Hello,

We make cleaning machines and sell them from a catalogue to hospitals and clinics. Our customers now ask for a self-driving robot that disinfects empty rooms with UV-C light. We expect to sell 300 a year. It is a premium product: safety and uptime come before price.

It has to pass an 800 mm door, so no wider than 720 mm, nor longer than 1050 or higher than 1900 mm, and no heavier than 160 kg. It must turn round in a space 1.3 m across, climb 5% ramps, cross door sills of 10 mm, travel at 1.3 m/s or more, and stop within 1 m from full speed. At 1 m from the lamps we need at least 15 W/m2 of UV-C, all round.

It runs on 24 V, draws 1800 W with the lamps lit, and must run for two hours on a charge. It has to fit our charging dock: a wedge guides the robot in nose first, and two sprung pads sit 117 mm above the floor, 65 mm either side of the middle, plus on the robot's left, 15 A. Our cable charger, 10 A, has a twist-lock plug for a D-size panel socket.

The lamps must go out if anyone comes in, from any side, and no single stuck switch may keep lamps or wheels live. Staff wipe the machine down daily, so no loose cables outside, and the outside must stand its own light.

Batteries wear out first. One technician must be able to change them with the lamps left in place, lifting no more than 10 kg at a time. With flat batteries, one person must be able to roll the robot away.

We are a sheet-metal works. At this volume we won't pay for large injection moulds, and final assembly is done by fitters with hand tools.

Regards

---

**What the brief comes down to**

The robot is a heavy battery, a tall lamp and a small footprint. I allow 148 kg, or 1452 N. A 5% ramp then takes 73 N, and rolling at 2% another 29 N. The hard cases are the sill, the emergency stop and the battery change under a standing tower.

**Rolling, turning and stopping**

1. *Drive axle in the middle, four swivel casters round it.* The robot turns about its own middle, and its farthest corner is 537 mm away, so it needs 1.07 m. With the axle 300 mm further back, the same corner would sweep about 1.6 m, over the 1.3 m allowed.

2. *Each drive wheel on a sprung arm.* When the front casters stand on a 10 mm sill, the chassis rises 10 × 275/589 = 4.7 mm at the axle. Fixed drive wheels would lose the floor there. The arms give 10 mm up and down (120 mm × sin 4.8°). A spring of about 13 N/mm, compressed by 27 mm, presses each wheel down with about 350 N.

3. *The arms trail, with the pivot 120 mm ahead of the axle.* Stopping at 2.5 m/s² puts 185 N on each tyre. That moves 185 × 62.5/120 = 96 N a wheel onto the casters and holds the chassis down. A leading arm would take the same load off them. The price is paid in reverse, so speed astern is held to 0.3 m/s.

4. *24 V, 200 W gearmotors with 15:1 worm boxes.* They give 7 N m at 230 rpm, which is 1.5 m/s on 125 mm wheels, and 15 N m at peak. The motor controller holds them to 1.3 m/s: with a guessed 0.2 s of reaction, a stop within 1 m then takes 1.1 m/s², where 1.5 m/s would take 1.6.
   - The ramp needs 102 N/2 × 0.0625 m = 3.2 N m a wheel, and the stop 12 N m.
   - If the two drive wheels carried the whole robot, each would take 726 N. The outer shaft bearing would then see 726 × 88.5/44 = 1460 N, well within a 6005.
   - At peak torque the 20 mm shaft's key presses on the hub with 1500 N over 35 mm², or 43 MPa.
   - A spring-applied brake has a hand release, reached through the wheel arch, for rolling a dead robot.

**Two hours of light, and a way out for the packs**

5. *Four lithium packs of 24 V, 50 Ah in parallel.* 4800 Wh/1800 W = 2.7 h, for 35 kg, which is enough until they lose 25%. Packs of 40 Ah would give 2.1 h, and fall short once they had lost 6%. Each pack holds 70 cells of 5 Ah, 21 mm thick and 70 mm long. In two layers they take 110 × 154 × 140 mm of its 127 × 164 × 225 mm case. Lead-acid at about 35 Wh/kg would weigh 137 kg and bring the robot to some 250 kg.

6. *The packs ride on a drawer, low between the drive wheels.* Lifting them up through the deck would mean taking the tower off. Sideways, the webs and drive units are in the way. So the chassis is open astern and the tray slides on the tub's floor. Loaded it weighs about 41 kg, and 41 × 9.81 × 0.35 = 141 N draws it. Each pack then lifts out at 8.8 kg.

**Light all round, and dark at once**

7. *Eight 180 W amalgam lamps round an aluminium column, each in a quartz sleeve with a mirror trough behind it.* Four lamps of the same power per length would need tubes twice as long: 2 × 917 mm above a start at 675 mm is 2.5 m, against 1.9 m allowed. At 30% efficiency the eight emit 430 W of UV-C. Spread round a 917 mm line, that gives about 39 W/m² at 1 m, or 26 after losing a third in quartz and mirrors.

8. *A 2 kW inverter and four twin 230 V ballasts,* all bought units. The ballasts sit on aluminium plates on the steel deck. Two fans blow warm air down through ducts and out below the base plate.

9. *Two contactors in series for the lamps, and two for the drives.* One welded contact leaves the other to open. The stop button has two channels. Four thermal person detectors with 180° lenses look out from under the cap's rim, 90° apart, so their views overlap. Any one of them opens both lamp contactors.

10. *Two 270° safety scanners at opposite corners.* They hang head down and look out through a slot 178 to 210 mm above the floor. One in the nose would leave the rear blind. The slot also holds the light band, which stops short of the corners.

**A skin without large moulds**

11. *Hood, rear cover, skirt, apron and cap are thermoformed in 3 mm ABS, drafted 3.5°, trimmed and painted.* The paint keeps the UV off the ABS. The hood and rear cover are separate, so two screws open the back for service. The camera recess would lock on the hood's forming tool, so it is a small moulded bezel, bonded in.

12. *The apron has a recess for the dock's wedge.* Nickel-plated copper tongues stand out through its slots, above and below the middle of the dock's pads. A stay behind the recess leads the push into the chassis.

**How the pieces are made**

- Chassis, deck: S235 sheet, 3 to 6.4 mm, laser-cut; tub, webs and front plate bent; chassis welded; all powder-coated.
- Battery tray: S235, welded, zinc-plated because it slides.
- Swing arms and clevises: S355, laser-cut and bent, pivot holes reamed in line afterwards.
- Wheel hubs: 6061, turned and broached; TPU tread moulded on.
- Tower seat: aluminium tube with two welded flanges. Column: extrusion. End plates: laser-cut and drilled.
- Busbars: copper, laser-cut, insulated with epoxy powder.
- Light band: opal polycarbonate extrusion, sawn.
- Lamp seals: pressed silicone. Corner button panel: printed PETG.
- Bought: gearmotors, casters, scanners, cameras, packs, lamps, sockets, inverter, ballasts, contactors, fuses, computer and controllers.

**Cables**

- Power and data rise through grommets in the deck. The lamps are fed at their feet, and the detectors' cables run inside the column.
- Motor leads make a bow that takes up the arms' swing.
- No lead is tied to the battery tray.

**Order of assembly**

1. Weld and coat the chassis; hang the drive units, which are built on the bench; add the casters.
2. Fit dock contacts, controllers, battery switch, fuses, and the apron with its light band.
3. Screw on the deck with the tower's seat and front scanner; add ducts, inverter, contactors and ballasts.
4. Bolt on lamp plate and column; fit the mirrors, then the hood, top plate, sleeves, lamps and cap.
5. Slide in the loaded battery tray; connect its lugs and plugs.
6. Fit skirt, the rest of the light band and the rear scanner, and last the rear cover.

To change packs: take off the rear cover and lock the battery switch off, take off the rear scanner, unplug the light band and take off the skirt, undo four lugs, the power board's plugs and four screws, and draw the tray onto a board 55 mm high. Tower, hood and lamps stay.

**Check against the brief**

- Size: met; about 920 × 644 × 1710 mm, of 1050 × 720 × 1900 allowed.
- Mass: not shown. 148 kg is an allowance, 12 below the limit of 160; pieces and cables must be summed, and the first robot weighed.
- Turning space: met; 1.07 m.
- Speed: met; the gearmotors could give 1.5 m/s, and are held to 1.3 m/s.
- Ramp: met; 3 of 7 N m.
- 10 mm sill: to be tested. The drive wheels need a run-up: standing against the sill, they need friction of 34/52.5 = 0.65. The computer must then back off and try again, a routine still to be written.
- Stop within 1 m: to be tested. Braking alone takes 1.3²/(2 × 2.5) = 0.34 m, but needs friction of about 0.6 to 0.7, which a wet floor may not give. A guessed 0.2 s of reaction leaves 0.74 m to brake in, where 1.3²/(2 × 0.74) = 1.1 m/s² is enough. The scanners' fields must follow stops measured on a wet floor.
- UV-C of 15 W/m²: to be tested; estimate 26.
- 24 V, 1800 W, two hours: met; 2.7 h with new packs, and two hours until they lose 25%.
- Dock: not shown. The contacts are centred 117 mm up and 65 mm either side, plus on the left, but each is two tongues with an 18 mm gap at that height. The buyer must give the pads' size; small pads need other tongues and slots. The fit of the wedge in the recess is to be tested. A full charge at 15 A takes about 13 h.
- Cable charger: met; a twist-lock socket with D-size flange, rated 20 A for the charger's 10.
- Lamps out when someone enters: to be tested in furnished rooms. Each detector has a single output, which is tried before each cycle. One that sticks mid-cycle leaves a person straight in front of it to the edges of its neighbours' views. The detectors must have two outputs each, checked throughout the cycle. That takes a fifth core to each detector, a larger plug, and a second input for each on the safety board, whose circuit has to be worked out.
- No single stuck switch: missed. Both pairs of contactors meet it; the detectors' outputs don't.
- No loose cables: met; all run inside covers, skirt and column. Life of the paint, and of bare plastics such as light band and buttons, under UV and disinfectant: to be tested.
- Battery change: met for the lifts, 8.8 kg each of the 10 allowed, with the tower standing; the reach to the skirt's front screws and to the lugs is to be tested. The lugs lie 125 to 165 mm in under the deck with 37 mm above their studs, and take an insulated ring spanner.
- Rolling it dead: to be tested, as the worm boxes must be driven backwards.
- Volume and tooling: no large injection mould; price not costed.
- Hand tools: met; welding, clinching and pressing come before final assembly, and a clamp draws the wheel springs down.

Two more points stay open. Lamps leave upward, which takes a ceiling of about 2.7 m; the buyer must say whether the hospitals have it. And the hood comes off only after cap, lamps and top plate, so ballasts and safety board are slow to reach. That costs uptime: the hood needs a hatch or a further split.

The model that follows still has single-output detectors. They hold up its release.

design.py (build123d, millimetres) builds the pieces and their assembly, and ends with product, the parts list, where each made piece names the folder of its shop programs. Part 1 of 5:

FILE: design.py
"""Self-driving UV-C disinfection robot: a two-wheel platform on four casters under a tower of eight lamps.
x runs forward, y to the left, z up, from the floor midway between the drive wheels."""
from functools import cache
from math import cos, dist, hypot, radians, sin, tan

from build123d import *


SIDES = (1, -1)  # left, right
LOW = (Align.CENTER, Align.CENTER, Align.MIN)
HIGH = (Align.CENTER, Align.CENTER, Align.MAX)

# ---------------------------------------------------------------- sizes: covers
WALL = 3  # formed ABS
DRAFT = 3.5
COAT = 0.06  # room for the paint under screw heads and tape
RUN_OUT = 15  # the forms run on below the trimmed edge
SKIRT_LOW, SKIRT_TOP, COVER_LOW = 52, 178, 210  # the scanners look out between skirt and covers
BODY_HALF, REAR_HALF, BODY_REAR, BODY_CORNER = 289, 285, -398, 50  # at the covers' lower edge
NOSE_X, TAIL_X = 182, 2  # centres of the hood's round ends
CROWN = [(-300, 640), (200, 570), (490, 490)]  # the hood's top, seen from the side
BEVEL_WIDE, BEVEL_HIGH, BEVEL_BLEND = 48, 22, 22
REAR_TOP, REAR_BREAK = 548, -150  # the rear cover's top, and where it begins to fall
KNEE, SEAM_FOOT, KNEE_R = (176, 472), 64, 26  # the seam between hood and rear cover
REAR_FALL = (REAR_TOP - KNEE[1]) / (KNEE[0] - REAR_BREAK)
TAIL_GAP = 4  # the hood laps over the rear cover
SHOULDER_TOP, SHOULDER_R, FRONT_SKEW, REAR_SKEW = 332, 68, 3, 4
FRONT_SCANNER, REAR_SCANNER = (408, 234), (-348, -244)
TOWER_X = 22
COLLAR_TOP, COLLAR_R, COLLAR_FLARE = 628, 157, 20
FACET_X, FACET_HALF, FACET_LEAN, FACET_EYE = 186, 66, 22, 30  # the upper camera's face on the collar
LENSES = [(-44, 16), (6, 10)]  # place across the facet, diameter
FACET_VENTS, FACET_VENT_PITCH, FACET_VENT_D, FACET_VENT_UP = 7, 14, 3, 15
POCKET_X, POCKET_LONG, POCKET_WIDE, POCKET_DEEP = 292, 118, 208, 13  # the tablet's pocket
STOP_X, BUTTON_X, BUTTON_Y = 392, 326, 138
BUTTON_HOLE = 22.5  # IEC 60947-5-1
WINDOW_Z, WINDOW_WIDE, WINDOW_HIGH, WINDOW_R = 254, 156, 64, 26  # the lower camera's recess
EYE_X, EYE_Z, BEZEL_WALL = 436, 268, 2.5
SKIRT_HALF, SKIRT_REAR, SKIRT_FRONT, SKIRT_CORNER, SKIRT_NOSE_R = 322, -436, 480, 90, 230
LEDGE_HALF, LEDGE_REAR = 208, -322  # inner edge of the skirt's top
ARCH_X, ARCH_TOP, ARCH_R = 246, 146, 24
SKIRT_END_LEFT, SKIRT_END_RIGHT = 345, 378
INLET_Y, INLET_Z, INLET_HOLE, DUST_CAP_SIZE = 204, 136, 34, (38, 44, 3)
APRON_TIP, APRON_R, APRON_BACK, APRON_HALF, APRON_FOOT_HALF, APRON_NOTCH = 484, 350, 378, 186, 172, 135
VEE_TOP, VEE_FOOT, VEE_DEEP = 66, 46, 22  # the recess that the dock enters
VEE_FLOOR, VEE_LEAN = APRON_TIP - 14, (VEE_DEEP - 6) / (SKIRT_TOP - SKIRT_LOW)
DOCK_Y, DOCK_Z, DOCK_LEAN = 65, 117, 9  # the contacts' slots, two on each side
DOCK_SLOT_PITCH, DOCK_SLOT_L, DOCK_SLOT_W = 46, 30, 7
CAP_LOW, CAP_R, CAP_HIGH, CAP_SLOPE, CAP_BEVEL = 1624, 155, 69, 8, 22
COVER_HOLE = 6.5  # roomy for M5: the covers grow more than the frame
COVER_SCREW_Y, COVER_SCREW_Z = 174, 358  # in the rear wall
REAR_OPENING_R = 214
SKIRT_SCREWS = [(x, s * 220) for x in (-200, 60, 282) for s in SIDES] + [(-332, s * 150) for s in SIDES]  # behind the light band
APRON_SCREWS = [(388, y) for y in (-140, -75, 75, 140)]
SEATING_D, SEATING_WALL, WIDE_WASHER_D, WIDE_WASHER, SKIRT_SCREW = 15.875, 4, 15, 1.2, 14  # skirt and apron lie between a spacer and a wide washer
APRON_STAY_WIDE, APRON_STAY_TOP, APRON_STAY_X, APRON_STAY_Y = 50, 110, 437, 14
BAND_DEEP, BAND_HIGH, BAND_WALL, BAND_R, BAND_FEED = 12, 28, 1.5, 3, 70
SIDE_BAND, END_BAND = 620, 340
BAND_X, BAND_LEFT, BAND_RIGHT, BAND_FRONT, BAND_REAR = 28, 234, -238, 402, -346
STRIP_WIDE, STRIP_THICK, STRIP_SOCKET = 8, 2.5, (10, 8, 9)

# ---------------------------------------------------------------- sizes: running gear
THIN, SHEET, THICK, PLATE, SLAB = 1.9, 3.04, 4.76, 6.35, 9.53  # stock gauges
CLEAR = {3: 3.4, 4: 4.5, 5: 5.5, 6: 6.6, 8: 9, 12: 12.5}
CLINCH_HOLE = {3: 4.2, 4: 5.4, 5: 6.4, 6: 8.7}
STANDOFF_HOLE = {3: 4.2, 5: 7.1}
WHEEL_D, WHEEL_W, TRACK = 125, 32, 445
AXLE_Z = WHEEL_D / 2
HUB_D, HUB_DISH_D, HUB_DISH, HUB_HOLE_D, HUB_HOLE_R, HUB_HOLES = 110, 92, 6, 16, 31, 6
RIM_GROOVES, RIM_GROOVE_W, RIM_GROOVE_D = (4, 25), 3, 108  # they key the tyre
AXLE_D, KEY_W, KEY_LONG, KEYWAY_TO = 20, 6, 20, 12.8  # DIN 6885
CASTER_FRONT, CASTER_REAR, CASTER_Y, TRAIL, SWIVEL_Z = 314, -275, 203, 38, 142
CASTER_TURNS = {"front left": 0, "front right": 25, "rear left": 0, "rear right": 132}
GEAR_RATIO, WORM_UP, WORM_IN = 15, 40, 34  # the worm lies above the axle and inside the mounting face
GEAR_FACE, GEAR_HALF, GEAR_DEEP, GEAR_TOP, GEAR_BOLTS, SPIGOT_D = 190, 38, 66, 65.5, 52, 50
GEAR_BEARINGS = (-18, -62)  # from the mounting face
MOTOR_D, MOTOR_LONG, BRAKE_D, BRAKE_LONG, ENCODER_D, ENCODER_LONG = 64, 118, 56, 28, 44, 16
LEVER_SEAT_D, LEVER_THICK, LEVER_REACH, LEVER_KNOB_D, LEVER_KNOB, LEVER_THROW = 40, 6, 125, 14, 45, 20  # the brake's hand release
PIVOT_X, PIVOT_Z, PIVOT_D, SWING = 120, AXLE_Z, 12, 4.8  # the arms trail, so braking draws the chassis down; the wheel rises and falls 10
ARM_TOP, ARM_INNER, ARM_BOSS_R, ARM_BEND_R, ARM_CHEEK, ARM_ROOT_R = 136, 103, 20, 7, 30, 4
STOP_ARM, STOP_HEAD, STOP_HOLE = 40, 13, 8.2  # a screw's head in a hole of the clevis ends the swing
SHAFT_SLOT = 26  # lets the gearmotor into the arm from below
BUSH_D, BUSH_LONG, BUSH_FLANGE_D, BUSH_FLANGE, BUSH_PRESS = 16, 8, 22, 2, 0.04
CLEVIS_BACK, CLEVIS_FRONT, CLEVIS_BEND_R, END_PLAY = -60, 20, 11, 0.4
CLEVIS_IN, CLEVIS_OUT = ARM_INNER - BUSH_FLANGE - END_PLAY - PLATE, GEAR_FACE + THICK + BUSH_FLANGE + END_PLAY + PLATE
CLEVIS_SCREWS = [(x, s * 25) for x in (-44, 8) for s in SIDES]
PIN_PLAY, PIN_HEAD_D, PIN_HEAD, PIN_GROOVE_D, PIN_GROOVE, PIN_TAIL = 0.1, 18, 3, 9, 1.15, 3  # DIN 6799 groove; half the play goes as the bushes are pressed in
PIN_CENTRE = 2.5  # depth of the centre hole
PIN_GRIP = round(CLEVIS_OUT - CLEVIS_IN + 0.5, 1)
SPRING_Y, SPRING_D, SPRING_WIRE, SPRING_COILS, SPRING_FITTED, SPRING_FREE = 152, 36, 4, 6, 70, 97  # each presses with 360 N
PERCH_D, PERCH, PERCH_SPIGOT_D, PERCH_SPIGOT, PERCH_LEAD = 37, 3, 26, 8, 2
BRIDGE_HALF, BRIDGE_WIDE, BRIDGE_SCREWS = 34, 56, [(sx * 54, sy * 16) for sx in SIDES for sy in SIDES]

# ---------------------------------------------------------------- sizes: chassis
BASE_LOW = 157
BASE_TOP, STEM_TOP = BASE_LOW + PLATE, BASE_LOW + 25
BASE_REAR, BASE_HALF = -405, 234
TUB_LOW, TUB_HALF, TUB_REAR, TUB_FRONT = 52, 83, -400, 414
SKIRT_POST, SEATING_HIGH = 16, SKIRT_TOP - WALL - BASE_TOP
WELL_X, WELL_HALF, WELL_MOUTH_R = 10, 259.5, 12  # the batteries' well is open astern
TRAY_X, TRAY_HALF, TRAY_WALL_HALF = 5, 79.5, 55  # the tray's ends stand WELL_HALF from its middle; the tub's bends guide its edges
TRAY_LOW, TRAY_TOP = TUB_LOW + SHEET, TUB_LOW + 2 * SHEET
TONGUE_WIDE, TONGUE_REACH, TONGUE_SLOT = 21, 25, 4  # two tongues under the front bulkhead hold the tray's nose down
HANDLE_HIGH, HAND_SLOT, HAND_SLOT_Z = 62, (110, 26), 34
TRAY_TAIL_SCREWS, TRAY_HOLE = [(-370, s * 50) for s in SIDES], 8  # roomy for M5, under wide washers: both sides are weldments
EAR_Y, EAR_Z, EAR_HALF = 82, 303, 12  # the rear bulkhead's ears, and the webs' lugs above the packs' way
TENON_WIDE, TENON_LONG, TENON_PLAY, TENON_Y = 12, 2.5, 0.5, 45  # they locate rear bulkhead and lugs for welding
WEB_Y, WEB_HALF, WEB_FLANGE = 100, 330, 30
WEB_PORT_X, WEB_PORT_Z, PORT_D = 293, 232, 50
SUPPLY_PORT = (-130, 305)  # x and z, in the left web
UNIT_X, UNIT_Z, UNIT_HOLES = 135, 265, (110, 120)  # computer, router and safety controller on the webs
DECK_TOP, DECK_HALF, DECK_NOSE_R, DECK_REAR, DECK_FRONT = 350, 256, 262, -372, 430
DECK_LOW = DECK_TOP - THICK
DECK_SCREW_X, DECK_SCREW_Y = (-190, -70, 70, 190), 119
DECK_PORTS = {"rear": (-145, -62), "front": (252, 0), "left": (265, 170), "right": (265, -170)}
PACKS, PACK_SIZE = 4, (127, 164, 225)
PACK_PITCH = PACK_SIZE[0]
PAD, END_PAD, STRAP_PAD, STRAP_GAP = 3, 8, 3, 2  # rubber below; foam at the ends and above, squeezed by a third
PAD_SIZE, END_PAD_SIZE, STRAP_PAD_SIZE, PAD_R = (2 * WELL_HALF - 10, 2 * TUB_HALF - 10), (60, 120), (30, 30), 5
PACK_LOW = TRAY_TOP + PAD
PACK_TOP = PACK_LOW + PACK_SIZE[2]
STRAP_LOW = PACK_TOP + STRAP_GAP
BULKHEAD_TOP = STRAP_LOW - 12
POLE_Y, POLE_HIGH, BAR_WIDE, BAR_END, BAR_STUDS = 52, 6, 22, 12, (-212, -232, -252)  # all studs are reached from astern
BAR_TOP = PACK_TOP + POLE_HIGH + SHEET
LUG, POLE_WASHER, POLE_WASHER_D = 2, 1.5, 14
FUSE_BLOCK_AT, FUSE_BLOCK_SIZE, FUSE_BLOCK_EARS = (-40, 272), (76, 72, 16), 44  # on the left web, behind the rear cover
FUSE_X, FUSE_PITCH, FUSE_HOLES, FUSE_BLADE, FUSE_STUD, FEED_X = -11, 24, 30, 1, 12, 26  # MIDI fuses, ISO 8820-5 SF30
ISOLATOR_SIZE, ISOLATOR_EARS, ISOLATOR_POLES, ISOLATOR_D, ISOLATOR_HIGH = (48, 92, FUSE_BLOCK_SIZE[2]), 31, (-12, 34), 42, 44
POWER_STUD = 16
STRAP_WIDE, STRAP_SCREW_X, STRAP_SCREW_Y, STRAP_TAB = 54, 20, 14, 30
BULKHEAD_Z, CONTROLLER_SIZE, CONTROLLER_HOLES = 222, (30, 110, 76), (126, 56)
POWER_BOARD, SAFETY_BOARD, BOARD_THICK, BOARD_MARGIN, BOARD_POST = (150, 90), (160, 100), 1.6, 5, 14
SAFETY_X = 340
BLOCK_THICK, BLOCK_SIZE, BLOCK_SCREWS = 12, (168, 90), [(sy * 14, DOCK_Z + dz) for sy in SIDES for dz in (-30, 22)]
SPACER_D, SPACER_LONG, SPACER_HOLE = 10, 13, 10.2  # brass through the block: no plastic in the clamped path of the current
CONTACT_REACH, CONTACT_SCREW_IN, CONTACT_SCREW_UP = 50, 19, 20
SWITCH_X, SWITCH_Z = 322, 84
INLET_X, INLET_SCREWS = -424, [(32, s * 14) for s in SIDES]
INLET_EARS = [(9.5, 12), (-9.5, -12)]  # D-size flange
CORNER_AT, CORNER_WIDE, CORNER_LOW, CORNER_TOP = (393, -221), 74, 130, 208  # the panel in the front right gap
CORNER_WALL, CORNER_FOOT = 6, 10
CORNER_BUTTON_Z, CORNER_BUTTON_Y, CORNER_SCREWS = 191, 17, [(-30, y) for y in (-6, 14)]
SCANNER_LOW, SCANNER_HOOD, SCANNER_HIGH, SCANNER_BACK = 155, 52, 152, 54
SCANNER_HOLES = [(s * 32, z) for s in SIDES for z in (230, 286)]
SCANNER_CABLE_Z = 258
HANGER_SCREWS = [(-84, s * 22) for s in SIDES]
CAMERA_SIZE, CAMERA_HOLES, CAMERA_HANGER_SCREWS = (25, 90, 25), 45, [(-24, s * 20) for s in SIDES]
CAMERA_BACK = EYE_X - 1 - CAMERA_SIZE[0]

# ---------------------------------------------------------------- sizes: on the deck
INVERTER_X, INVERTER_SIZE, INVERTER_HOLES, INVERTER_POLES = -282, (165, 270, 95), (120, 292), (70, 100)
CONTACTOR_PITCH, CONTACTOR_FEET, CONTACTOR_POLE, CONTACTOR_HIGH = 70, 34, 14, 66
CONTACTOR_PAIRS = {"lamp": (-145, 45), "drive": (174, 0)}
BALLAST_X, BALLAST_Y, BALLAST_PITCH, BALLAST_SIZE, BALLAST_HOLES = 60, 180, 52, (220, 48, 58), 232
SPREADER_SIZE, SPREADER_HOLES = (284, 106), (266, 70)
FANS, FAN_SIZE, FAN_HIGH, FAN_HOLES, SCREEN = [(-145, s * 171) for s in SIDES], 80, 25, 71.5, 3
DUCT_D, DUCT_WALL, DUCT_LONG, DUCT_FLANGE_SIZE, DUCT_FLANGE = 70, 2, 210, 86, 3
PORTAL_X, PORTAL_HALF, PORTAL_WIDE, PORTAL_FOOT = -250, 212, 50, 32
PORTAL_SCREWS = [(sx * 13, sy * (PORTAL_HALF + PORTAL_FOOT - 10)) for sx in SIDES for sy in SIDES]
BRACKET_REACH = 25  # from a cover's wall to its pilot pin
FORK_REACH, FORK_WIDE, FORK_PIN, PILOT_SLOT = 27, 40, 12, 7
STAY_WIDE, STAY_FOOT, STAY_SCREWS = 44, 40, [(29, s * 12) for s in SIDES]
EARTH_STUDS = [(-345, 200), (-72, 92)]  # from the inverter, to the tower

# ---------------------------------------------------------------- sizes: tower
LAMPS, LAMP_CIRCLE, LAMP_D, LAMP_LONG = 8, 128, 19, 1024
LAMP_BASE_D, LAMP_FOOT, LAMP_HEAD, LAMP_PINS, LAMP_PIN_D = 23, 61, 46, (7.9, 6.35), 2.4  # G10q
LAMP_GRIP = (15, 8, 20)  # the tab by which a lamp is turned, plugged and drawn
SLEEVE_D, SLEEVE_BORE, SLEEVE_LONG = 28, 25, 1018
STEADY_Z, STEADY_HIGH, STEADY_D, STEADY_BORE = 843, 10, 23, 18  # stretched on the lamp, it slides freely in the sleeve
RING_D, RING_HIGH, RING_FLANGE_D, RING_FLANGE, RING_LIP, RING_SQUEEZE = 32, 12, 37, 2, 3, 0.4
SOCKET_HIGH, SOCKET_EARS = 20, 25
END_PLATE_D = 298
LAMP_PLATE_TOP = COLLAR_TOP - WALL
LAMP_PLATE_LOW = LAMP_PLATE_TOP - SLAB
COLUMN_LONG, COLUMN_FLATS, COLUMN_WALL, COLUMN_PORT_R, COLUMN_PORT_D, COLUMN_THREAD = 1005, 136, 2.5, 62, 6.8, 22
TOP_PLATE_LOW = LAMP_PLATE_TOP + COLUMN_LONG
TOP_PLATE_TOP = TOP_PLATE_LOW + PLATE
RIDGE_R, MIRROR, MIRROR_FLAT = 90, 0.61, 24  # the reflectors meet in ridges between the lamps
BETWEEN = 180 / LAMPS
HOOD_SCREW_R, EARTH_SCREW_R, CAP_BOSS_R, CAP_BOSS_D = 122, 118, 102, 16
INSERT_D, INSERT_HOLE = 5, 12
GRIP, BEAD_Z, RING_PLAY = 0.15, 7, 0.3  # only a narrow bead of the ring grips the sleeve
PULL_TAB_R, PULL_TAB = 25, (3, 12, 16)
RETAINER, RETAINER_WIDE, RETAINER_HOLE = 0.91, 33, 18
SEAT_D, SEAT_WALL, FLANGE_D, FLANGE_BORE, FLANGE_BOLT_R, SEAT_HOLE_Z = 152.4, 3.175, 208, 142, 92, 470
SEAT_LONG = LAMP_PLATE_LOW - DECK_TOP - 2 * SLAB
LOOM_PORT_D, LOOM_WAY_D = 40, 70  # the cap's loom: in seat and top plate, and through the lamp plate
DETECTORS, DETECTOR_R, DETECTOR_SIZE, DETECTOR_EARS, DETECTOR_SOCKET = 4, 133, (24, 36, 12), 23, 13
FISHEYE_D, FISHEYE = 14, 16  # the lens ends below the cap's rim


# ---------------------------------------------------------------- covers
# Each cover is its outer form less the same form one wall further in, which is also the forming tool.
def polar(r, angle, centre=(0, 0)):
    return centre[0] + r * cos(radians(angle)), centre[1] + r * sin(radians(angle))


def ring_of(r, count, start=0.0, centre=(0, 0)):
    return [polar(r, start + 360 * k / count, centre) for k in range(count)]


def drawn_in(z, inset, low=COVER_LOW):
    """How far a drafted wall stands inside its lower edge at height z."""
    return (z - low) * tan(radians(DRAFT)) + inset / cos(radians(DRAFT))


def creases(shape, keep=lambda point: True):
    """The edges at which two faces meet without a blend."""
    found = []
    for edge in shape.edges():
        middle = edge.position_at(0.5)
        if keep(middle):
            normals = [f.normal_at(middle) for f in shape.faces() if any(edge.is_same(e) for e in f.edges())]
            if len(normals) == 2 and normals[0].get_angle(normals[1]) > 4:
                found.append(edge)
    return found


def crown_plane(x, y=0.0):
    """The plane that touches the hood's top at x."""
    arc = Edge.make_three_point_arc(*[(a, 0, b) for a, b in CROWN])
    lean = (x - arc.arc_center.X) / arc.radius
    up = Vector(lean, 0, (1 - lean**2) ** 0.5)
    return Plane(arc.arc_center + up * arc.radius + Vector(0, y, 0), (up.Z, 0, -up.X), up)


def facet_plane():
    """The upper camera's face: x across the robot, y up the slope, the origin between the lenses."""
    s, c = sin(radians(FACET_LEAN)), cos(radians(FACET_LEAN))
    return Plane((FACET_X + FACET_EYE * s, 0, COLLAR_TOP - FACET_EYE * c), (0, 1, 0), (c, 0, s))


def shoulder_form(corners, inset, low):
    """The swelling over a scanner; the second of its corners is the round one."""
    with BuildPart() as shoulder:
        with BuildSketch(Plane.XY.offset(low)) as plan:
            Polygon(*corners, align=None)
            offset(amount=-drawn_in(low, inset), kind=Kind.INTERSECTION)
            for corner in corners:
                fillet(plan.vertices().sort_by_distance((*corner, 0))[0], (SHOULDER_R if corner == corners[1] else 30) - drawn_in(low, inset))
        extrude(amount=SHOULDER_TOP - inset - low, taper=DRAFT)
        fillet(shoulder.edges().group_by(Axis.Z)[-1], 10 - inset)
    return shoulder.part


def collar_form(inset):
    """The cone round the tower's foot, with the camera's facet."""
    low, top = 540, COLLAR_TOP - inset
    with BuildPart() as collar:
        with BuildSketch(Plane.XY.offset(low)):
            with Locations((TOWER_X, 0)):
                Circle(COLLAR_R + (COLLAR_TOP - low) * tan(radians(COLLAR_FLARE)) - inset / cos(radians(COLLAR_FLARE)))
        extrude(amount=top - low, taper=COLLAR_FLARE)
        spread = (COLLAR_TOP - low) * tan(radians(FACET_LEAN)) - inset / cos(radians(FACET_LEAN))
        with BuildSketch(Plane.XY.offset(low)):
            with Locations((FACET_X - 50, 0)):
                RectangleRounded(100 + 2 * spread, 2 * (FACET_HALF + spread), 12 + spread)
        extrude(amount=top - low, taper=FACET_LEAN)
        fillet(creases(collar.part, lambda p: low + 1 < p.Z < top - 1), 10 + inset)
        fillet(collar.edges().group_by(Axis.Z)[-1], 8 - inset)
    return collar.part


@cache
def hood_form(inset, low):
    radius = BODY_HALF - drawn_in(low, inset)
    with BuildPart() as hood:
        with BuildSketch(Plane.XY.offset(low)):
            with Locations(((NOSE_X + TAIL_X) / 2, 0)):
                SlotCenterToCenter(NOSE_X - TAIL_X, 2 * radius)
        extrude(amount=660 - low, taper=DRAFT)
        arc = Edge.make_three_point_arc(*CROWN)
        with BuildSketch(Plane.XZ):
            with Locations(arc.arc_center):
                Circle(arc.radius - inset)
        extrude(amount=400, both=True, mode=Mode.INTERSECT)
        # the bevel round the top, and its blends
        top = hood.faces().sort_by(Axis.Z)[-1]
        shrink = 1 - inset * (BEVEL_WIDE + BEVEL_HIGH - hypot(BEVEL_WIDE, BEVEL_HIGH)) / (BEVEL_WIDE * BEVEL_HIGH)
        chamfer(top.edges(), BEVEL_WIDE * shrink, BEVEL_HIGH * shrink, reference=top)
        fillet(creases(hood.part, lambda p: p.Z > 400), BEVEL_BLEND - inset)
        # the tower's seat is level
        split(bisect_by=Plane.XY.offset(COLLAR_TOP - inset), keep=Keep.BOTTOM)
        add(collar_form(inset))
        fillet(creases(hood.part, lambda p: p.Z > 500 and (p.X > -110 or hypot(p.X - TOWER_X, p.Y) < COLLAR_R + 6)), 6 + inset)
        # the tablet's pocket
        with BuildPart(mode=Mode.SUBTRACT) as pocket:
            with BuildSketch(crown_plane(POCKET_X).offset(-POCKET_DEEP - inset)):
                grow = inset * tan(radians(30)) - POCKET_DEEP * tan(radians(30))
                RectangleRounded(POCKET_LONG + 2 * grow, POCKET_WIDE + 2 * grow, 22 + grow)
            extrude(amount=25, taper=-30)
            fillet(pocket.faces().filter_by(GeomType.PLANE).sort_by(SortBy.AREA)[-2].edges(), 6 + inset)
        fillet(creases(hood.part, lambda p: p.Z > 500 and p.X > POCKET_X - POCKET_LONG / 2 - 3), 8 - inset)
        x, y = (v + SHOULDER_R for v in FRONT_SCANNER)
        add(shoulder_form([(x - 15, -50), (x + 3, y + 2), (50, y + 2 - (x + 3 - 50) * tan(radians(FRONT_SKEW))), (50, -50)], inset, low))
        fillet(creases(hood.part, lambda p: abs(p.Z - SHOULDER_TOP + inset) < 0.01), 5 + inset)
    return hood.part


@cache
def rear_form(inset, low):
    step = drawn_in(low, inset)
    with BuildPart() as cover:
        with BuildSketch(Plane.XY.offset(low)):
            with Locations((BODY_REAR + 330, 0)):
                RectangleRounded(660 - 2 * step, 2 * (REAR_HALF - step), BODY_CORNER - step)
        extrude(amount=560 - low, taper=DRAFT)
        with BuildSketch(Plane.XZ) as side:
            Polygon((-500, 0), (300, 0), (300, REAR_TOP - inset - (300 - REAR_BREAK) * REAR_FALL), (REAR_BREAK, REAR_TOP - inset), (-500, REAR_TOP - inset), align=None)
            fillet(side.vertices().sort_by(Axis.X)[2], 150)
        extrude(amount=400, both=True, mode=Mode.INTERSECT)
        fillet(creases(cover.part, lambda p: p.Z > 400), 10 - inset)
        x, y = (v - SHOULDER_R for v in REAR_SCANNER)
        add(shoulder_form([(x + 23, 240), (x - 3, y - 4), (90, y - 4 + (90 - x + 3) * tan(radians(REAR_SKEW))), (90, 240)], inset, low))
        fillet(creases(cover.part, lambda p: abs(p.Z - SHOULDER_TOP + inset) < 0.01), 5 + inset)
    return cover.part


@cache
def skirt_form(inset, low):
    step = drawn_in(low, inset, SKIRT_LOW)
    with BuildPart() as skirt:
        with BuildSketch(Plane.XY.offset(low)) as plan:
            with Locations(((SKIRT_FRONT + SKIRT_REAR) / 2, 0)):
                Rectangle(SKIRT_FRONT - SKIRT_REAR - 2 * step, 2 * (SKIRT_HALF - step))
            fillet(plan.vertices().group_by(Axis.X)[0], SKIRT_CORNER - step)
            fillet(plan.vertices().group_by(Axis.X)[-1], SKIRT_NOSE_R - step)
        extrude(amount=SKIRT_TOP - inset - low, taper=DRAFT)
        fillet(skirt.edges().group_by(Axis.Z)[-1], 9 - inset)
    return skirt.part


def vee_floor(z, inset):
    return VEE_FLOOR - (z - SKIRT_LOW) * VEE_LEAN - inset


@cache
def apron_form(inset, low):
    with BuildPart() as apron:
        with BuildSketch(Plane.XY.offset(low)) as plan:
            with Locations((APRON_TIP - APRON_R, 0)):
                Circle(APRON_R - drawn_in(low, inset, SKIRT_LOW))
            with Locations((APRON_BACK - 110 + inset, 0)):
                Rectangle(400, 800, align=(Align.MIN, Align.CENTER), mode=Mode.INTERSECT)
            fillet(plan.vertices().group_by(Axis.X)[0], 50 - inset)
        extrude(amount=SKIRT_TOP - inset - low, taper=DRAFT)
        # the dock's recess widens and deepens upward
        for z in (SKIRT_LOW - 30, SKIRT_TOP + 10):
            share = (z - SKIRT_LOW) / (SKIRT_TOP - SKIRT_LOW)
            floor = vee_floor(z, inset)
            half = VEE_FOOT + share * (VEE_TOP - VEE_FOOT) - 12 - 6 * share + inset * tan(radians(22.5))
            with BuildSketch(Plane.XY.offset(z)) as notch:
                Polygon((floor, half), (floor, -half), (floor + 50, -half - 50), (floor + 50, half + 50), align=None)
                fillet(notch.vertices().group_by(Axis.X)[0], 8 + inset)
        loft(ruled=True, mode=Mode.SUBTRACT)
        fillet(creases(apron.part, lambda p: low + 1 < p.Z < SKIRT_TOP - 10), 12 - inset)
        fillet(apron.edges().group_by(Axis.Z)[-1], 9 - inset)
    return apron.part


@cache
def cap_form(inset, low):
    with BuildPart() as cap:
        with BuildSketch(Plane.XY.offset(low)):
            Circle(CAP_R - drawn_in(low, inset, 0))
        extrude(amount=110 - low, taper=DRAFT)
        split(bisect_by=Plane((0, 0, CAP_HIGH), z_dir=(sin(radians(CAP_SLOPE)), 0, cos(radians(CAP_SLOPE)))).offset(-inset), keep=Keep.BOTTOM)
        chamfer(cap.faces().sort_by(Axis.Z)[-1].edges(), CAP_BEVEL - inset * (2 - 2**0.5))
        fillet(creases(cap.part, lambda p: p.Z > 10), 14 - inset)
    return cap.part


def seam_x(z):
    """The slanting seam, seen from the side."""
    return SEAM_FOOT + (z - COVER_LOW) * (KNEE[0] - SEAM_FOOT) / (KNEE[1] - COVER_LOW)


def behind_seam():
    """What the hood leaves to the rear cover, seen from the side."""
    low, knee, tail = COVER_LOW - 20, KNEE[1] + TAIL_GAP, REAR_TOP + TAIL_GAP
    with BuildSketch() as region:
        Polygon((seam_x(low), low), (seam_x(knee), knee), (REAR_BREAK, tail), (-450, tail), (-450, low), align=None)
        fillet(region.vertices().sort_by(Axis.X)[-1], KNEE_R)
        fillet(region.vertices().sort_by(Axis.X)[2], 150)
    return region.sketch


def collar_holes():
    with BuildSketch() as holes:
        with Locations((TOWER_X, 0)):
            Circle(RIDGE_R + 3)
            with PolarLocations(LAMP_CIRCLE, LAMPS):
                Circle(RING_D / 2 + 1)
    return holes.sketch


def lens_holes():
    with BuildSketch() as lenses:
        for across, d in LENSES:
            with Locations((across, 0)):
                Circle(d / 2)
    return lenses.sketch


def nose_window(grow=0.0):
    with BuildSketch() as window:
        with Locations((0, WINDOW_Z)):
            RectangleRounded(WINDOW_WIDE + 2 * grow, WINDOW_HIGH + 2 * grow, WINDOW_R + grow)
    return window.sketch


FACET_VENT_SPOTS = [((k - (FACET_VENTS - 1) / 2) * FACET_VENT_PITCH, FACET_VENT_UP) for k in range(FACET_VENTS)]
BUTTON_SEATS = [crown_plane(STOP_X), crown_plane(BUTTON_X, -BUTTON_Y), crown_plane(BUTTON_X, BUTTON_Y)]


def make_hood():
    with BuildPart() as hood:
        add(hood_form(0, COVER_LOW))
        add(hood_form(WALL, COVER_LOW - RUN_OUT), mode=Mode.SUBTRACT)
        extrude(Plane.XZ * behind_seam(), 400, both=True, mode=Mode.SUBTRACT)
        extrude(Plane.XY.offset(COLLAR_TOP) * collar_holes(), 5, both=True, mode=Mode.SUBTRACT)
        with Locations(*[(TOWER_X + x, y, COLLAR_TOP) for x, y in HOOD_SCREWS]):
            Hole(COVER_HOLE / 2, 5)
        with BuildSketch(facet_plane()):
            add(lens_holes())
            with Locations(*FACET_VENT_SPOTS):
                Circle(FACET_VENT_D / 2)
        extrude(amount=5, both=True, mode=Mode.SUBTRACT)
        extrude(Plane.YZ.offset(EYE_X) * nose_window(), 60, mode=Mode.SUBTRACT)
        with BuildSketch(*BUTTON_SEATS):
            Circle(BUTTON_HOLE / 2)
        extrude(amount=6, both=True, mode=Mode.SUBTRACT)
    return hood.part


def rear_opening():
    """The way of the tower through the rear cover, under the hood's tail."""
    with BuildSketch() as opening:
        with Locations((TAIL_X + 150, 0)):
            SlotCenterToCenter(300, 2 * REAR_OPENING_R)
        with Locations((KNEE[0], 0)):
            Rectangle(400, 700, align=(Align.MIN, Align.CENTER))
    return opening.sketch


def rear_wall(x, y, z, low):
    """The outside of a drafted rear wall whose lower edge lies at x and low."""
    return Plane((x + drawn_in(z, 0, low), y, z), (0, 1, 0), (-cos(radians(DRAFT)), 0, sin(radians(DRAFT))))


COVER_SCREWS = [rear_wall(BODY_REAR, s * COVER_SCREW_Y, COVER_SCREW_Z, COVER_LOW) for s in SIDES]
INLET_SEAT = rear_wall(SKIRT_REAR, INLET_Y, INLET_Z, SKIRT_LOW)


def make_rear_cover():
    with BuildPart() as cover:
        add(rear_form(0, COVER_LOW))
        add(rear_form(WALL, COVER_LOW - RUN_OUT), mode=Mode.SUBTRACT)
        with Locations((KNEE[0], 0, 0)):  # the front edge lies under the hood
            Box(400, 700, 600, align=(Align.MIN, Align.CENTER, Align.MIN), mode=Mode.SUBTRACT)
        extrude(Plane.XY.offset(400) * rear_opening(), 200, mode=Mode.SUBTRACT)
        with BuildSketch(*COVER_SCREWS):
            Circle(COVER_HOLE / 2)
        extrude(amount=5, both=True, mode=Mode.SUBTRACT)
    return cover.part


def skirt_opening():
    """What is cut out of the skirt's top: the chassis, the rear scanner and the open front."""
    with BuildSketch() as opening:
        Polygon((LEDGE_REAR, LEDGE_HALF), (LEDGE_REAR, -LEDGE_HALF), (SKIRT_END_RIGHT - 50, -LEDGE_HALF), (SKIRT_END_RIGHT + 30, -340),
                (520, -340), (520, 340), (SKIRT_END_LEFT, 340), (SKIRT_END_LEFT, LEDGE_HALF), align=None)
        fillet(opening.vertices().group_by(Axis.X)[0].sort_by(Axis.Y)[-1], 8)
        with Locations(REAR_SCANNER):
            Circle(52)
        Polygon(REAR_SCANNER, (CASTER_REAR, -CASTER_Y - 10), (LEDGE_REAR, 40 - LEDGE_HALF), align=None)
        with Locations(*[(x, s * CASTER_Y) for x in (CASTER_FRONT, CASTER_REAR) for s in SIDES]):
            Circle(18)  # round the casters' nuts
    return opening.sketch


def wheel_arch():
    with BuildSketch() as arch:
        with Locations((ARCH_X, ARCH_TOP)):
            RectangleRounded(400, 200, ARCH_R, align=(Align.MIN, Align.MAX))
    return arch.sketch


def make_skirt():
    with BuildPart() as skirt:
        add(skirt_form(0, SKIRT_LOW))
        add(skirt_form(WALL, SKIRT_LOW - RUN_OUT), mode=Mode.SUBTRACT)
        extrude(Plane.XY.offset(ARCH_TOP - 5) * skirt_opening(), 60, mode=Mode.SUBTRACT)
        extrude(Plane.XZ * wheel_arch(), 400, both=True, mode=Mode.SUBTRACT)
        with BuildSketch(INLET_SEAT):
            Circle(INLET_HOLE / 2)
        extrude(amount=5, both=True, mode=Mode.SUBTRACT)
        with Locations(*[(x, y, SKIRT_TOP) for x, y in SKIRT_SCREWS]):
            Hole(COVER_HOLE / 2, 6)
    return skirt.part


def apron_notches(half=APRON_FOOT_HALF):
    """Seen from the front: the lower corners give way to the casters."""
    with BuildSketch() as notches:
        with Locations(*[(s * (half + 30), APRON_NOTCH) for s in SIDES]):
            RectangleRounded(60, 150, 12, align=(Align.CENTER, Align.MAX))
    return notches.sketch


def dock_slots():
    with BuildSketch() as slots:
        with Locations(*[Location((s * DOCK_Y, DOCK_Z, 0), -s * DOCK_LEAN) for s in SIDES]):
            with GridLocations(0, DOCK_SLOT_PITCH, 1, 2):
                SlotCenterToCenter(DOCK_SLOT_L, DOCK_SLOT_W, rotation=90)
    return slots.sketch


def make_apron():
    with BuildPart() as apron:
        add(apron_form(0, SKIRT_LOW))
        add(apron_form(WALL, SKIRT_LOW - RUN_OUT), mode=Mode.SUBTRACT)
        with Locations((APRON_BACK + 60, 0, 0)):
            Box(120, 2 * APRON_HALF, 200, align=LOW, mode=Mode.INTERSECT)
        extrude(Plane.YZ.offset(APRON_BACK) * apron_notches(), 120, mode=Mode.SUBTRACT)
        extrude(Plane.YZ.offset(APRON_BACK) * dock_slots(), 120, mode=Mode.SUBTRACT)
        with Locations(*[(x, y, SKIRT_TOP) for x, y in APRON_SCREWS]):
            Hole(COVER_HOLE / 2, 6)
    return apron.part


def make_cap():
    with BuildPart() as cap:
        add(cap_form(0, 0))
        add(cap_form(WALL, -RUN_OUT), mode=Mode.SUBTRACT)
    return cap.part


def cap_boss_long(x):
    """From the top plate up to the inside of the cap, x ahead of the tower's axis."""
    return CAP_LOW + CAP_HIGH - WALL / cos(radians(CAP_SLOPE)) - x * tan(radians(CAP_SLOPE)) - TOP_PLATE_TOP


CAP_BOSS_X, CAP_BOSS_Y = polar(CAP_BOSS_R, 3 * BETWEEN)


def cap_boss(x):
    with BuildPart() as boss:
        Cylinder(CAP_BOSS_D / 2, 80, align=LOW)
        split(bisect_by=Plane((0, 0, cap_boss_long(x)), z_dir=(sin(radians(CAP_SLOPE)), 0, cos(radians(CAP_SLOPE)))), keep=Keep.BOTTOM)
        Cylinder(INSERT_D / 2, INSERT_HOLE, align=LOW, mode=Mode.SUBTRACT)
    return boss.part


def make_front_cap_boss():
    return cap_boss(CAP_BOSS_X)


def make_rear_cap_boss():
    return cap_boss(-CAP_BOSS_X)


def nose_cone(inset):
    return Solid.make_cone(BODY_HALF - drawn_in(COVER_LOW, inset), BODY_HALF - drawn_in(COVER_LOW + 100, inset), 100, Plane((NOSE_X, 0, COVER_LOW), (-1, 0, 0), (0, 0, 1)))


def bezel_cup(inset):
    back = Plane.YZ.offset(EYE_X + 1)
    with BuildPart() as cup:
        with BuildSketch(back.offset(inset)):
            with Locations((0, WINDOW_Z + 6)):
                RectangleRounded(WINDOW_WIDE - 26 - 2 * inset, WINDOW_HIGH - 16 - 2 * inset, 16 - inset)
        with BuildSketch(back.offset(19 + inset / 2)):
            add(nose_window(-0.6 - inset))
        with BuildSketch(back.offset(45)):
            add(nose_window(-0.1 - inset))
        loft(ruled=True)
    return cup.part


def make_camera_bezel():
    """The recess in the nose, bonded in from behind: it would lock on the forming tool."""
    front = Plane.YZ.offset(NOSE_X + BODY_HALF)
    with BuildPart() as bezel:
        extrude(front * nose_window(6), -40, taper=1)
        add(nose_cone(WALL), mode=Mode.INTERSECT)
        extrude(front * nose_window(-0.3), -40)
        add(nose_cone(WALL + BEZEL_WALL), mode=Mode.SUBTRACT)
        add(bezel_cup(0))
        add(nose_cone(0), mode=Mode.INTERSECT)
        add(bezel_cup(BEZEL_WALL), mode=Mode.SUBTRACT)
        with BuildSketch(Plane.YZ.offset(EYE_X)):
            with Locations((0, EYE_Z)):
                RectangleRounded(CAMERA_SIZE[1] - 2, 20, 8)
        extrude(amount=5, mode=Mode.SUBTRACT)
    return bezel.part


def make_corner_panel():
    """Carries the platform's two buttons and guards the chassis' corner; its face is x = 0."""
    with BuildPart() as panel:
        with BuildSketch(Plane.YZ):
            with Locations((0, CORNER_LOW)):
                RectangleRounded(CORNER_WIDE, CORNER_TOP - CORNER_LOW, 6, align=(Align.CENTER, Align.MIN))
        extrude(amount=-CORNER_WALL)
        with BuildSketch(Plane.XY.offset(BASE_TOP)):
            Polygon((-2, 32), (-39, 23), (-39, -14), (-2, -32), align=None)
        extrude(amount=CORNER_FOOT)
        with Locations(*[(x, y, BASE_TOP + CORNER_FOOT) for x, y in CORNER_SCREWS]):
            Hole(CLEAR[5] / 2, CORNER_FOOT)
        with BuildSketch(Plane.YZ):
            with Locations(*[(s * CORNER_BUTTON_Y, CORNER_BUTTON_Z) for s in SIDES]):
                Circle(BUTTON_HOLE / 2)
        extrude(amount=-CORNER_WALL, mode=Mode.SUBTRACT)
    return panel.part


def diffuser_section():
    with BuildSketch() as section:
        Rectangle(BAND_DEEP, BAND_HIGH)
        fillet(section.vertices().group_by(Axis.X)[-1], BAND_R)
        with Locations((BAND_DEEP / 2 - BAND_WALL, 0)):
            RectangleRounded(2 * BAND_DEEP, BAND_HIGH - 2 * BAND_WALL, BAND_R - BAND_WALL, align=(Align.MAX, Align.CENTER), mode=Mode.SUBTRACT)
    return section.sketch


def diffuser(long):
    """Opal channel over an LED strip; it shines toward +y, and is open at the back."""
    with BuildPart() as channel:
        extrude(Plane.YZ * diffuser_section(), long / 2, both=True)
    return channel.part


def make_side_diffuser():
    return diffuser(SIDE_BAND)


def make_end_diffuser():
    return diffuser(END_BAND)


# ---------------------------------------------------------------- chassis
def bent(points, t, radius=None):
    """The section of sheet t thick whose middle runs through points, with the bends' radii."""
    radius = radius or round(t)
    path = [Vector(*p) for p in points]
    ways = [(b - a).normalized() for a, b in zip(path, path[1:])]
    lefts = [Vector(-w.Y, w.X) for w in ways]
    mitres = [(a + b) / (1 + a.dot(b)) * t / 2 for a, b in zip([lefts[0], *lefts], [*lefts, lefts[-1]])]
    with BuildSketch() as section:
        Polygon(*[p - m for p, m in zip(path, mitres)], *[p + m for p, m in zip(path, mitres)][::-1], align=None)
        for p, m, before, after in zip(path[1:], mitres[1:], ways, ways[1:]):
            inward = m if before.cross(after).Z > 0 else -m
            fillet(section.vertices().sort_by_distance(p + inward)[0], radius)
            fillet(section.vertices().sort_by_distance(p - inward)[0], radius + t)
    return section.sketch


def grid(sizes, centre=(0, 0)):
    return [(centre[0] + sx * sizes[0] / 2, centre[1] + sy * sizes[1] / 2) for sx in SIDES for sy in SIDES]


def board_holes(size, centre=(0, 0)):
    return grid([v - 2 * BOARD_MARGIN for v in size], centre)


def spots(place, points):
    """Where points of a placed piece lie in the plan."""
    return [tuple((place * Pos(*p)).position)[:2] for p in points]


def holes(*patterns):
    """A sketch of round holes: pairs of a diameter and its places."""
    with BuildSketch() as sketch:
        for d, points in patterns:
            with Locations(*points):
                Circle(d / 2)
    return sketch.sketch


CASTERS = dict(zip(CASTER_TURNS, [(x, s * CASTER_Y) for x in (CASTER_FRONT, CASTER_REAR) for s in SIDES]))
CLEVISES = [Pos(PIVOT_X, s * (CLEVIS_IN + CLEVIS_OUT) / 2, 0) for s in SIDES]
SPRINGS = [Pos(0, s * SPRING_Y, 0) for s in SIDES]
SCANNERS = [Location((*FRONT_SCANNER, 0), 45), Location((*REAR_SCANNER, 0), 225)]
CORNER = Location((*CORNER_AT, 0), -45)
INLET = Pos(INLET_X, INLET_Y, 0)
ENDS = [Location((WELL_X, 0, 0), turn) for turn in (0, 180)]  # left and right web
BULKHEAD, TRAY = Pos(WELL_X + WELL_HALF, 0, 0), Pos(TRAY_X, 0, 0)
TRAY_ENDS = [TRAY * Rot(0, 0, turn) * Pos(WELL_HALF, 0, 0) for turn in (0, 180)]  # its front wall, and the rear bulkhead
TRAY_STOP = TRAY_X - WELL_HALF  # where the ears meet the lugs
CONTACTORS = [(x, y + s * CONTACTOR_PITCH / 2) for x, y in CONTACTOR_PAIRS.values() for s in (-1, 1)]
SPREADERS = [(BALLAST_X, s * BALLAST_Y) for s in SIDES]
COVER_INSIDE = BODY_HALF - drawn_in(DECK_TOP, WALL)
COVER_FORKS = [Location((x, s * (REAR_HALF - drawn_in(DECK_TOP, WALL)), DECK_TOP), s * 90) for x in (-320, 60) for s in SIDES]
COVER_STAYS = [Pos(BODY_REAR + drawn_in(COVER_SCREW_Z, WALL), s * COVER_SCREW_Y, 0) for s in SIDES]
HOOD_BRACKETS = [Location((*polar(COVER_INSIDE - 0.15, turn, (NOSE_X, 0)), DECK_TOP), turn) for turn in (-80, -25, 25, 80)]
PILOTS = [(x + FORK_PIN, y) for place in COVER_FORKS for x, y in spots(place, [(-FORK_REACH, 0)])] + [p for place in HOOD_BRACKETS for p in spots(place, [(-BRACKET_REACH, 0)])]
BASE_M6 = [p for place in CLEVISES for p in spots(place, CLEVIS_SCREWS)]
BASE_TAPS = {6: [p for place in SPRINGS for p in spots(place, BRIDGE_SCREWS)], 5: spots(CORNER, CORNER_SCREWS) + spots(INLET, INLET_SCREWS)}
DECK_SCREWS = [(WELL_X + x, s * DECK_SCREW_Y) for s in SIDES for x in DECK_SCREW_X]
# what hangs under the deck on M5: places, and the thickness of its foot
HANGER_FEET = [*[(spots(place, HANGER_SCREWS), THICK) for place in SCANNERS], (spots(Pos(CAMERA_BACK, 0), CAMERA_HANGER_SCREWS), THIN), *[(spots(place, STAY_SCREWS), SHEET) for place in COVER_STAYS]]
HANGERS = [p for points, _ in HANGER_FEET for p in points]
SEAT_BOLTS = ring_of(FLANGE_BOLT_R, LAMPS, BETWEEN, (TOWER_X, 0))
# what is screwed onto the deck with M5: places, and the thickness of its foot
DECK_FEET = {"Inverter": (grid(INVERTER_HOLES, (INVERTER_X, 0)), 3),
             "Contactor": ([(x + s * CONTACTOR_FEET, y) for x, y in CONTACTORS for s in SIDES], 5),
             "Spreader": ([p for centre in SPREADERS for p in grid(SPREADER_HOLES, centre)], PLATE),
             "Portal": (spots(Pos(PORTAL_X, 0), PORTAL_SCREWS), THICK)}
DECK_M5 = [p for points, _ in DECK_FEET.values() for p in points]
FAN_SCREWS = [p for centre in FANS for p in grid((FAN_HOLES, FAN_HOLES), centre)]
SAFETY_POSTS = board_holes(SAFETY_BOARD[::-1], (SAFETY_X, 0))
APRON_STAY_SCREWS = [(APRON_STAY_X, s * APRON_STAY_Y) for s in SIDES]
LINK_SPAN = CONTACTOR_PITCH - 2 * CONTACTOR_POLE
ISOLATOR_AT = (FUSE_BLOCK_AT[0] + FEED_X + LINK_SPAN - ISOLATOR_POLES[0], FUSE_BLOCK_AT[1] - FUSE_PITCH + ISOLATOR_POLES[1])
SUPPLY_SCREWS = [(FUSE_BLOCK_AT[0], FUSE_BLOCK_AT[1] + s * FUSE_BLOCK_EARS) for s in SIDES] + [(ISOLATOR_AT[0] + s * ISOLATOR_EARS, ISOLATOR_AT[1]) for s in SIDES]


def make_tub():
    y, z = TUB_HALF + SHEET / 2, TUB_LOW + SHEET / 2
    with BuildPart() as tub:
        extrude(Plane.YZ.offset(TUB_REAR) * bent([(-y, BASE_LOW), (-y, z), (y, z), (y, BASE_LOW)], SHEET), TUB_FRONT - TUB_REAR)
        with BuildSketch(Plane.XZ):
            with Locations((SWITCH_X, SWITCH_Z)):
                Rectangle(19.4, 22.2)  # the main switch
        extrude(amount=100, mode=Mode.SUBTRACT)
        with Locations(*[(x, y, TRAY_LOW) for x, y in TRAY_TAIL_SCREWS]):
            Hole(CLINCH_HOLE[5] / 2)
    return tub.part


def make_base_plate():
    front = TUB_FRONT + SHEET
    with BuildPart() as plate:
        with BuildSketch(Plane.XY.offset(BASE_LOW)) as plan:
            with Locations(((front + BASE_REAR) / 2, 0)):
                Rectangle(front - BASE_REAR, 2 * BASE_HALF)
            fillet(plan.vertices().sort_by_distance((BASE_REAR, BASE_HALF, 0))[0], 8)
            with Locations(*SCANNERS):
                with Locations((50, 0)):
                    SlotCenterToCenter(100, 106, mode=Mode.SUBTRACT)
            with Locations(CORNER * Pos(-CORNER_WALL - 1, 0)):
                Rectangle(100, 200, align=(Align.MIN, Align.CENTER), mode=Mode.SUBTRACT)
            with Locations(BULKHEAD * Pos(SHEET + 0.2, 0)):
                Rectangle(front - BASE_REAR, 2 * TUB_HALF, align=(Align.MAX, Align.CENTER), mode=Mode.SUBTRACT)
            fillet(plan.vertices().sort_by_distance((BASE_REAR, 0, 0))[:2], WELL_MOUTH_R)
            with Locations((335, 0)):  # to the dock contacts and the main switch
                RectangleRounded(80, 110, 12, mode=Mode.SUBTRACT)
            with Locations(*[(186, s * (GEAR_FACE - WORM_IN)) for s in SIDES]):  # over the motors' leads
                RectangleRounded(90, 72, 12, mode=Mode.SUBTRACT)
            with Locations((-295, 140)):  # to the charging socket
                RectangleRounded(44, 44, 12, mode=Mode.SUBTRACT)
            add(holes((SPRING_D + 16, SPRINGS), (CLEAR[12], CASTERS.values()), (CLEAR[6], BASE_M6), *BASE_TAPS.items(),
                      (STANDOFF_HOLE[5], SKIRT_SCREWS + APRON_SCREWS), (DUCT_D + 2, FANS)), mode=Mode.SUBTRACT)
        extrude(amount=PLATE)
    return plate.part


def both_halves(half):
    """An outline from the corners of its left half."""
    return half + [(-y, z) for y, z in half[::-1]]


def mortises(points):
    with BuildSketch() as slots:
        with Locations(*points):
            Rectangle(SHEET + TENON_PLAY, TENON_WIDE + TENON_PLAY)
    return slots.sketch

def make_bulkhead():
    """Closes the front of the batteries' well (x = 0); the tray's tongues pass under its corners."""
    notch, slot = TRAY_HALF - TONGUE_WIDE - 2, TRAY_LOW + TONGUE_SLOT
    with BuildPart() as bulkhead:
        with BuildSketch(Plane.YZ):
            Polygon(*both_halves([(notch, TRAY_LOW), (notch, slot), (TUB_HALF - 0.2, slot), (TUB_HALF - 0.2, BASE_TOP), (WEB_Y, BASE_TOP), (WEB_Y, BULKHEAD_TOP)]), align=None)
            add(holes((CLINCH_HOLE[4], grid(CONTROLLER_HOLES, (0, BULKHEAD_Z)))), mode=Mode.SUBTRACT)
        extrude(amount=SHEET)
    return bulkhead.part


def make_battery_tray():
    """A drawer in the tub for the four packs: a handle astern, and a wall with a tab for the strap in front."""
    z, tab, front, handle = TRAY_LOW + SHEET / 2, STRAP_LOW - SHEET / 2, WELL_HALF + SHEET / 2, TUB_REAR - TRAY_X + SHEET / 2
    with BuildPart() as tray:
        extrude(Plane.XZ * bent([(handle, TRAY_LOW + HANDLE_HIGH), (handle, z), (front, z), (front, tab), (WELL_HALF + STRAP_TAB, tab)], SHEET), TRAY_HALF, both=True)
        fillet(tray.edges().filter_by(Axis.X).group_by(Axis.X)[0], 10)
        with BuildSketch(Plane.YZ.offset(handle)):
            with Locations((0, TRAY_LOW + HAND_SLOT_Z)):
                SlotOverall(*HAND_SLOT)
        extrude(amount=SHEET, both=True, mode=Mode.SUBTRACT)
        with BuildSketch(Plane.YZ.offset(WELL_HALF - 6)):  # the wall is narrower than the floor, from the bend's reliefs on
            Rectangle(2 * TUB_HALF, DECK_LOW, align=(Align.CENTER, Align.MIN))
            Polygon(*both_halves([(TRAY_WALL_HALF, 0), (TRAY_WALL_HALF, BULKHEAD_TOP), (STRAP_WIDE / 2, BULKHEAD_TOP), (STRAP_WIDE / 2, DECK_LOW)]), align=None, mode=Mode.SUBTRACT)
        extrude(amount=2 * STRAP_TAB, mode=Mode.SUBTRACT)
        with BuildSketch(Plane.XY.offset(TRAY_LOW)):
            with Locations(*[(WELL_HALF, s * (TRAY_HALF - TONGUE_WIDE / 2)) for s in SIDES]):
                SlotOverall(2 * TONGUE_REACH, TONGUE_WIDE)
        extrude(amount=SHEET)
        extrude(mortises([(-front, s * TENON_Y) for s in SIDES]), TRAY_TOP, mode=Mode.SUBTRACT)
        extrude(holes((TRAY_HOLE, [(x - TRAY_X, y) for x, y in TRAY_TAIL_SCREWS]), (CLINCH_HOLE[5], [(WELL_HALF + STRAP_SCREW_X, s * STRAP_SCREW_Y) for s in SIDES])), STRAP_LOW, mode=Mode.SUBTRACT)
    return tray.part


def make_rear_bulkhead():
    """Welded on the tray, it closes the well (x = 0); its tab takes the strap, and its ears are screwed to the webs' lugs."""
    z, top = STRAP_LOW - SHEET / 2, EAR_Z + EAR_HALF
    half = [(TRAY_HALF, TRAY_TOP), (TRAY_HALF, BULKHEAD_TOP - 25), (EAR_Y + EAR_HALF, BULKHEAD_TOP), (EAR_Y + EAR_HALF, top), (EAR_Y - EAR_HALF, top), (EAR_Y - EAR_HALF, BULKHEAD_TOP)]
    with BuildPart() as bulkhead:
        with BuildSketch(Plane.YZ) as outline:
            Polygon(*both_halves(half), align=None)
            fillet(outline.vertices().filter_by(lambda v: v.Y > BASE_TOP), 5)
            with Locations(*[(s * TENON_Y, TRAY_TOP) for s in SIDES]):
                RectangleRounded(TENON_WIDE, 2 * TENON_LONG, 1)
            add(holes((STANDOFF_HOLE[3], board_holes(POWER_BOARD, (0, BULKHEAD_Z))), (TRAY_HOLE, [(s * EAR_Y, EAR_Z) for s in SIDES])), mode=Mode.SUBTRACT)
        extrude(amount=SHEET)
        extrude(Plane.XZ * bent([(SHEET / 2, BULKHEAD_TOP), (SHEET / 2, z), (STRAP_TAB, z)], SHEET), STRAP_WIDE / 2, both=True)
        with Locations(*[(STRAP_SCREW_X, s * STRAP_SCREW_Y, STRAP_LOW) for s in SIDES]):
            Hole(CLINCH_HOLE[5] / 2)
    return bulkhead.part


def make_tray_lug():
    """Welded inside a web, which lies toward +x; z is the axis of its nut."""
    root = WEB_Y - EAR_Y
    with BuildPart() as lug_:
        with BuildSketch() as outline:
            with Locations((root, 0)):
                Rectangle(root + EAR_HALF, 2 * EAR_HALF, align=(Align.MAX, Align.CENTER))
                RectangleRounded(2 * TENON_LONG, TENON_WIDE, 1)
            fillet(outline.vertices().group_by(Axis.X)[0], 5)
            Circle(CLINCH_HOLE[5] / 2, mode=Mode.SUBTRACT)
        extrude(amount=SHEET)
    return lug_.part


def make_front_plate():
    """Closes the tub; its ledge takes the apron's stay."""
    z, screw_x = TUB_LOW + SHEET / 2, APRON_STAY_X - TUB_FRONT
    with BuildPart() as plate:
        extrude(Plane.XZ * bent([(SHEET / 2, BASE_LOW), (SHEET / 2, z), (screw_x + 11, z)], SHEET), TUB_HALF + SHEET, both=True)
        fillet(plate.edges().filter_by(Axis.Z).group_by(Axis.X)[-1], 6)
        with BuildSketch(Plane.YZ):
            with Locations(*[(s * (DOCK_Y - CONTACT_SCREW_IN), DOCK_Z - 2) for s in SIDES]):
                RectangleRounded(36, 70, 10)
            add(holes((CLINCH_HOLE[5], BLOCK_SCREWS)))
        extrude(amount=SHEET, mode=Mode.SUBTRACT)
        with Locations(*[(screw_x, y, TUB_LOW + SHEET) for _, y in APRON_STAY_SCREWS]):
            Hole(COVER_HOLE / 2)
    return plate.part


def make_skirt_spacer():
    with BuildPart() as spacer:
        Cylinder(SEATING_D / 2, SEATING_HIGH, align=LOW)
        Hole(SEATING_D / 2 - SEATING_WALL)
    return spacer.part


def make_apron_stay():
    """Bonded behind the dock's recess, it leads a push on the nose into the chassis."""
    z, inset = TUB_LOW + 1.5 * SHEET, WALL + SHEET / 2 * hypot(1, VEE_LEAN)
    with BuildPart() as stay:
        extrude(Plane.XZ * bent([(APRON_STAY_X - 10, z), (vee_floor(z, inset), z), (vee_floor(APRON_STAY_TOP, inset), APRON_STAY_TOP)], SHEET, 4), APRON_STAY_WIDE / 2, both=True)
        with Locations(*[(x, y, z) for x, y in APRON_STAY_SCREWS]):
            Hole(CLINCH_HOLE[5] / 2)
    return stay.part


def make_web():
    """One of the two uprights that carry the deck; each has the holes of both."""
    y, z = WEB_Y + SHEET / 2, DECK_LOW - SHEET / 2
    port, *screws = [(x - WELL_X, high) for x, high in (SUPPLY_PORT, *SUPPLY_SCREWS)]
    with BuildPart() as web:
        extrude(Plane.YZ * bent([(y, BASE_TOP), (y, z), (WEB_Y + WEB_FLANGE, z)], SHEET), WEB_HALF, both=True)
        extrude(Plane.XZ * holes((PORT_D, [port] + [(s * WEB_PORT_X, WEB_PORT_Z) for s in SIDES]),
                                 (CLINCH_HOLE[4], screws + [p for s in SIDES for p in grid(UNIT_HOLES, (s * UNIT_X, UNIT_Z))])), -120, mode=Mode.SUBTRACT)
        extrude(Plane.XZ * mortises([(s * (TRAY_STOP + SHEET / 2 - WELL_X), EAR_Z) for s in SIDES]), -120, mode=Mode.SUBTRACT)
        with Locations(*[(x, DECK_SCREW_Y, DECK_LOW) for x in DECK_SCREW_X]):
            Hole(CLINCH_HOLE[6] / 2)
    return web.part


def make_deck():
    with BuildPart() as deck:
        with BuildSketch() as plan:
            with Locations((DECK_REAR, 0)):
                Rectangle(NOSE_X - DECK_REAR, 2 * DECK_HALF, align=(Align.MIN, Align.CENTER))
            fillet(plan.vertices().group_by(Axis.X)[0], 30)
            with Locations((NOSE_X, 0)):
                Circle(DECK_NOSE_R)
            with Locations((DECK_FRONT, 0)):
                Rectangle(50, 400, align=(Align.MIN, Align.CENTER), mode=Mode.SUBTRACT)
            add(holes((PORT_D, DECK_PORTS.values()), (CLEAR[8], SEAT_BOLTS), (CLEAR[6], DECK_SCREWS), (CLEAR[5], HANGERS),
                      (CLINCH_HOLE[5], DECK_M5), (CLINCH_HOLE[4], FAN_SCREWS), (STANDOFF_HOLE[3], SAFETY_POSTS), (6, PILOTS + EARTH_STUDS), (DUCT_D + 1, FANS)), mode=Mode.SUBTRACT)
        extrude(amount=THICK)
    return deck.part


def make_battery_pad():
    with BuildPart() as pad:
        with BuildSketch():
            RectangleRounded(*PAD_SIZE, PAD_R)
        extrude(amount=PAD)
    return pad.part


def make_end_pad():
    with BuildPart() as pad:
        with BuildSketch():
            RectangleRounded(*END_PAD_SIZE, PAD_R)
        extrude(amount=END_PAD)
    return pad.part


def make_strap_pad():
    with BuildPart() as pad:
        with BuildSketch():
            RectangleRounded(*STRAP_PAD_SIZE, PAD_R)
        extrude(amount=STRAP_PAD)
    return pad.part


def make_battery_strap():
    with BuildPart() as strap:
        with BuildSketch():
            RectangleRounded(2 * (WELL_HALF + STRAP_TAB), STRAP_WIDE, 5)
            add(holes((CLEAR[5], grid((2 * (WELL_HALF + STRAP_SCREW_X), 2 * STRAP_SCREW_Y)))), mode=Mode.SUBTRACT)
        extrude(amount=SHEET)
    return strap.part
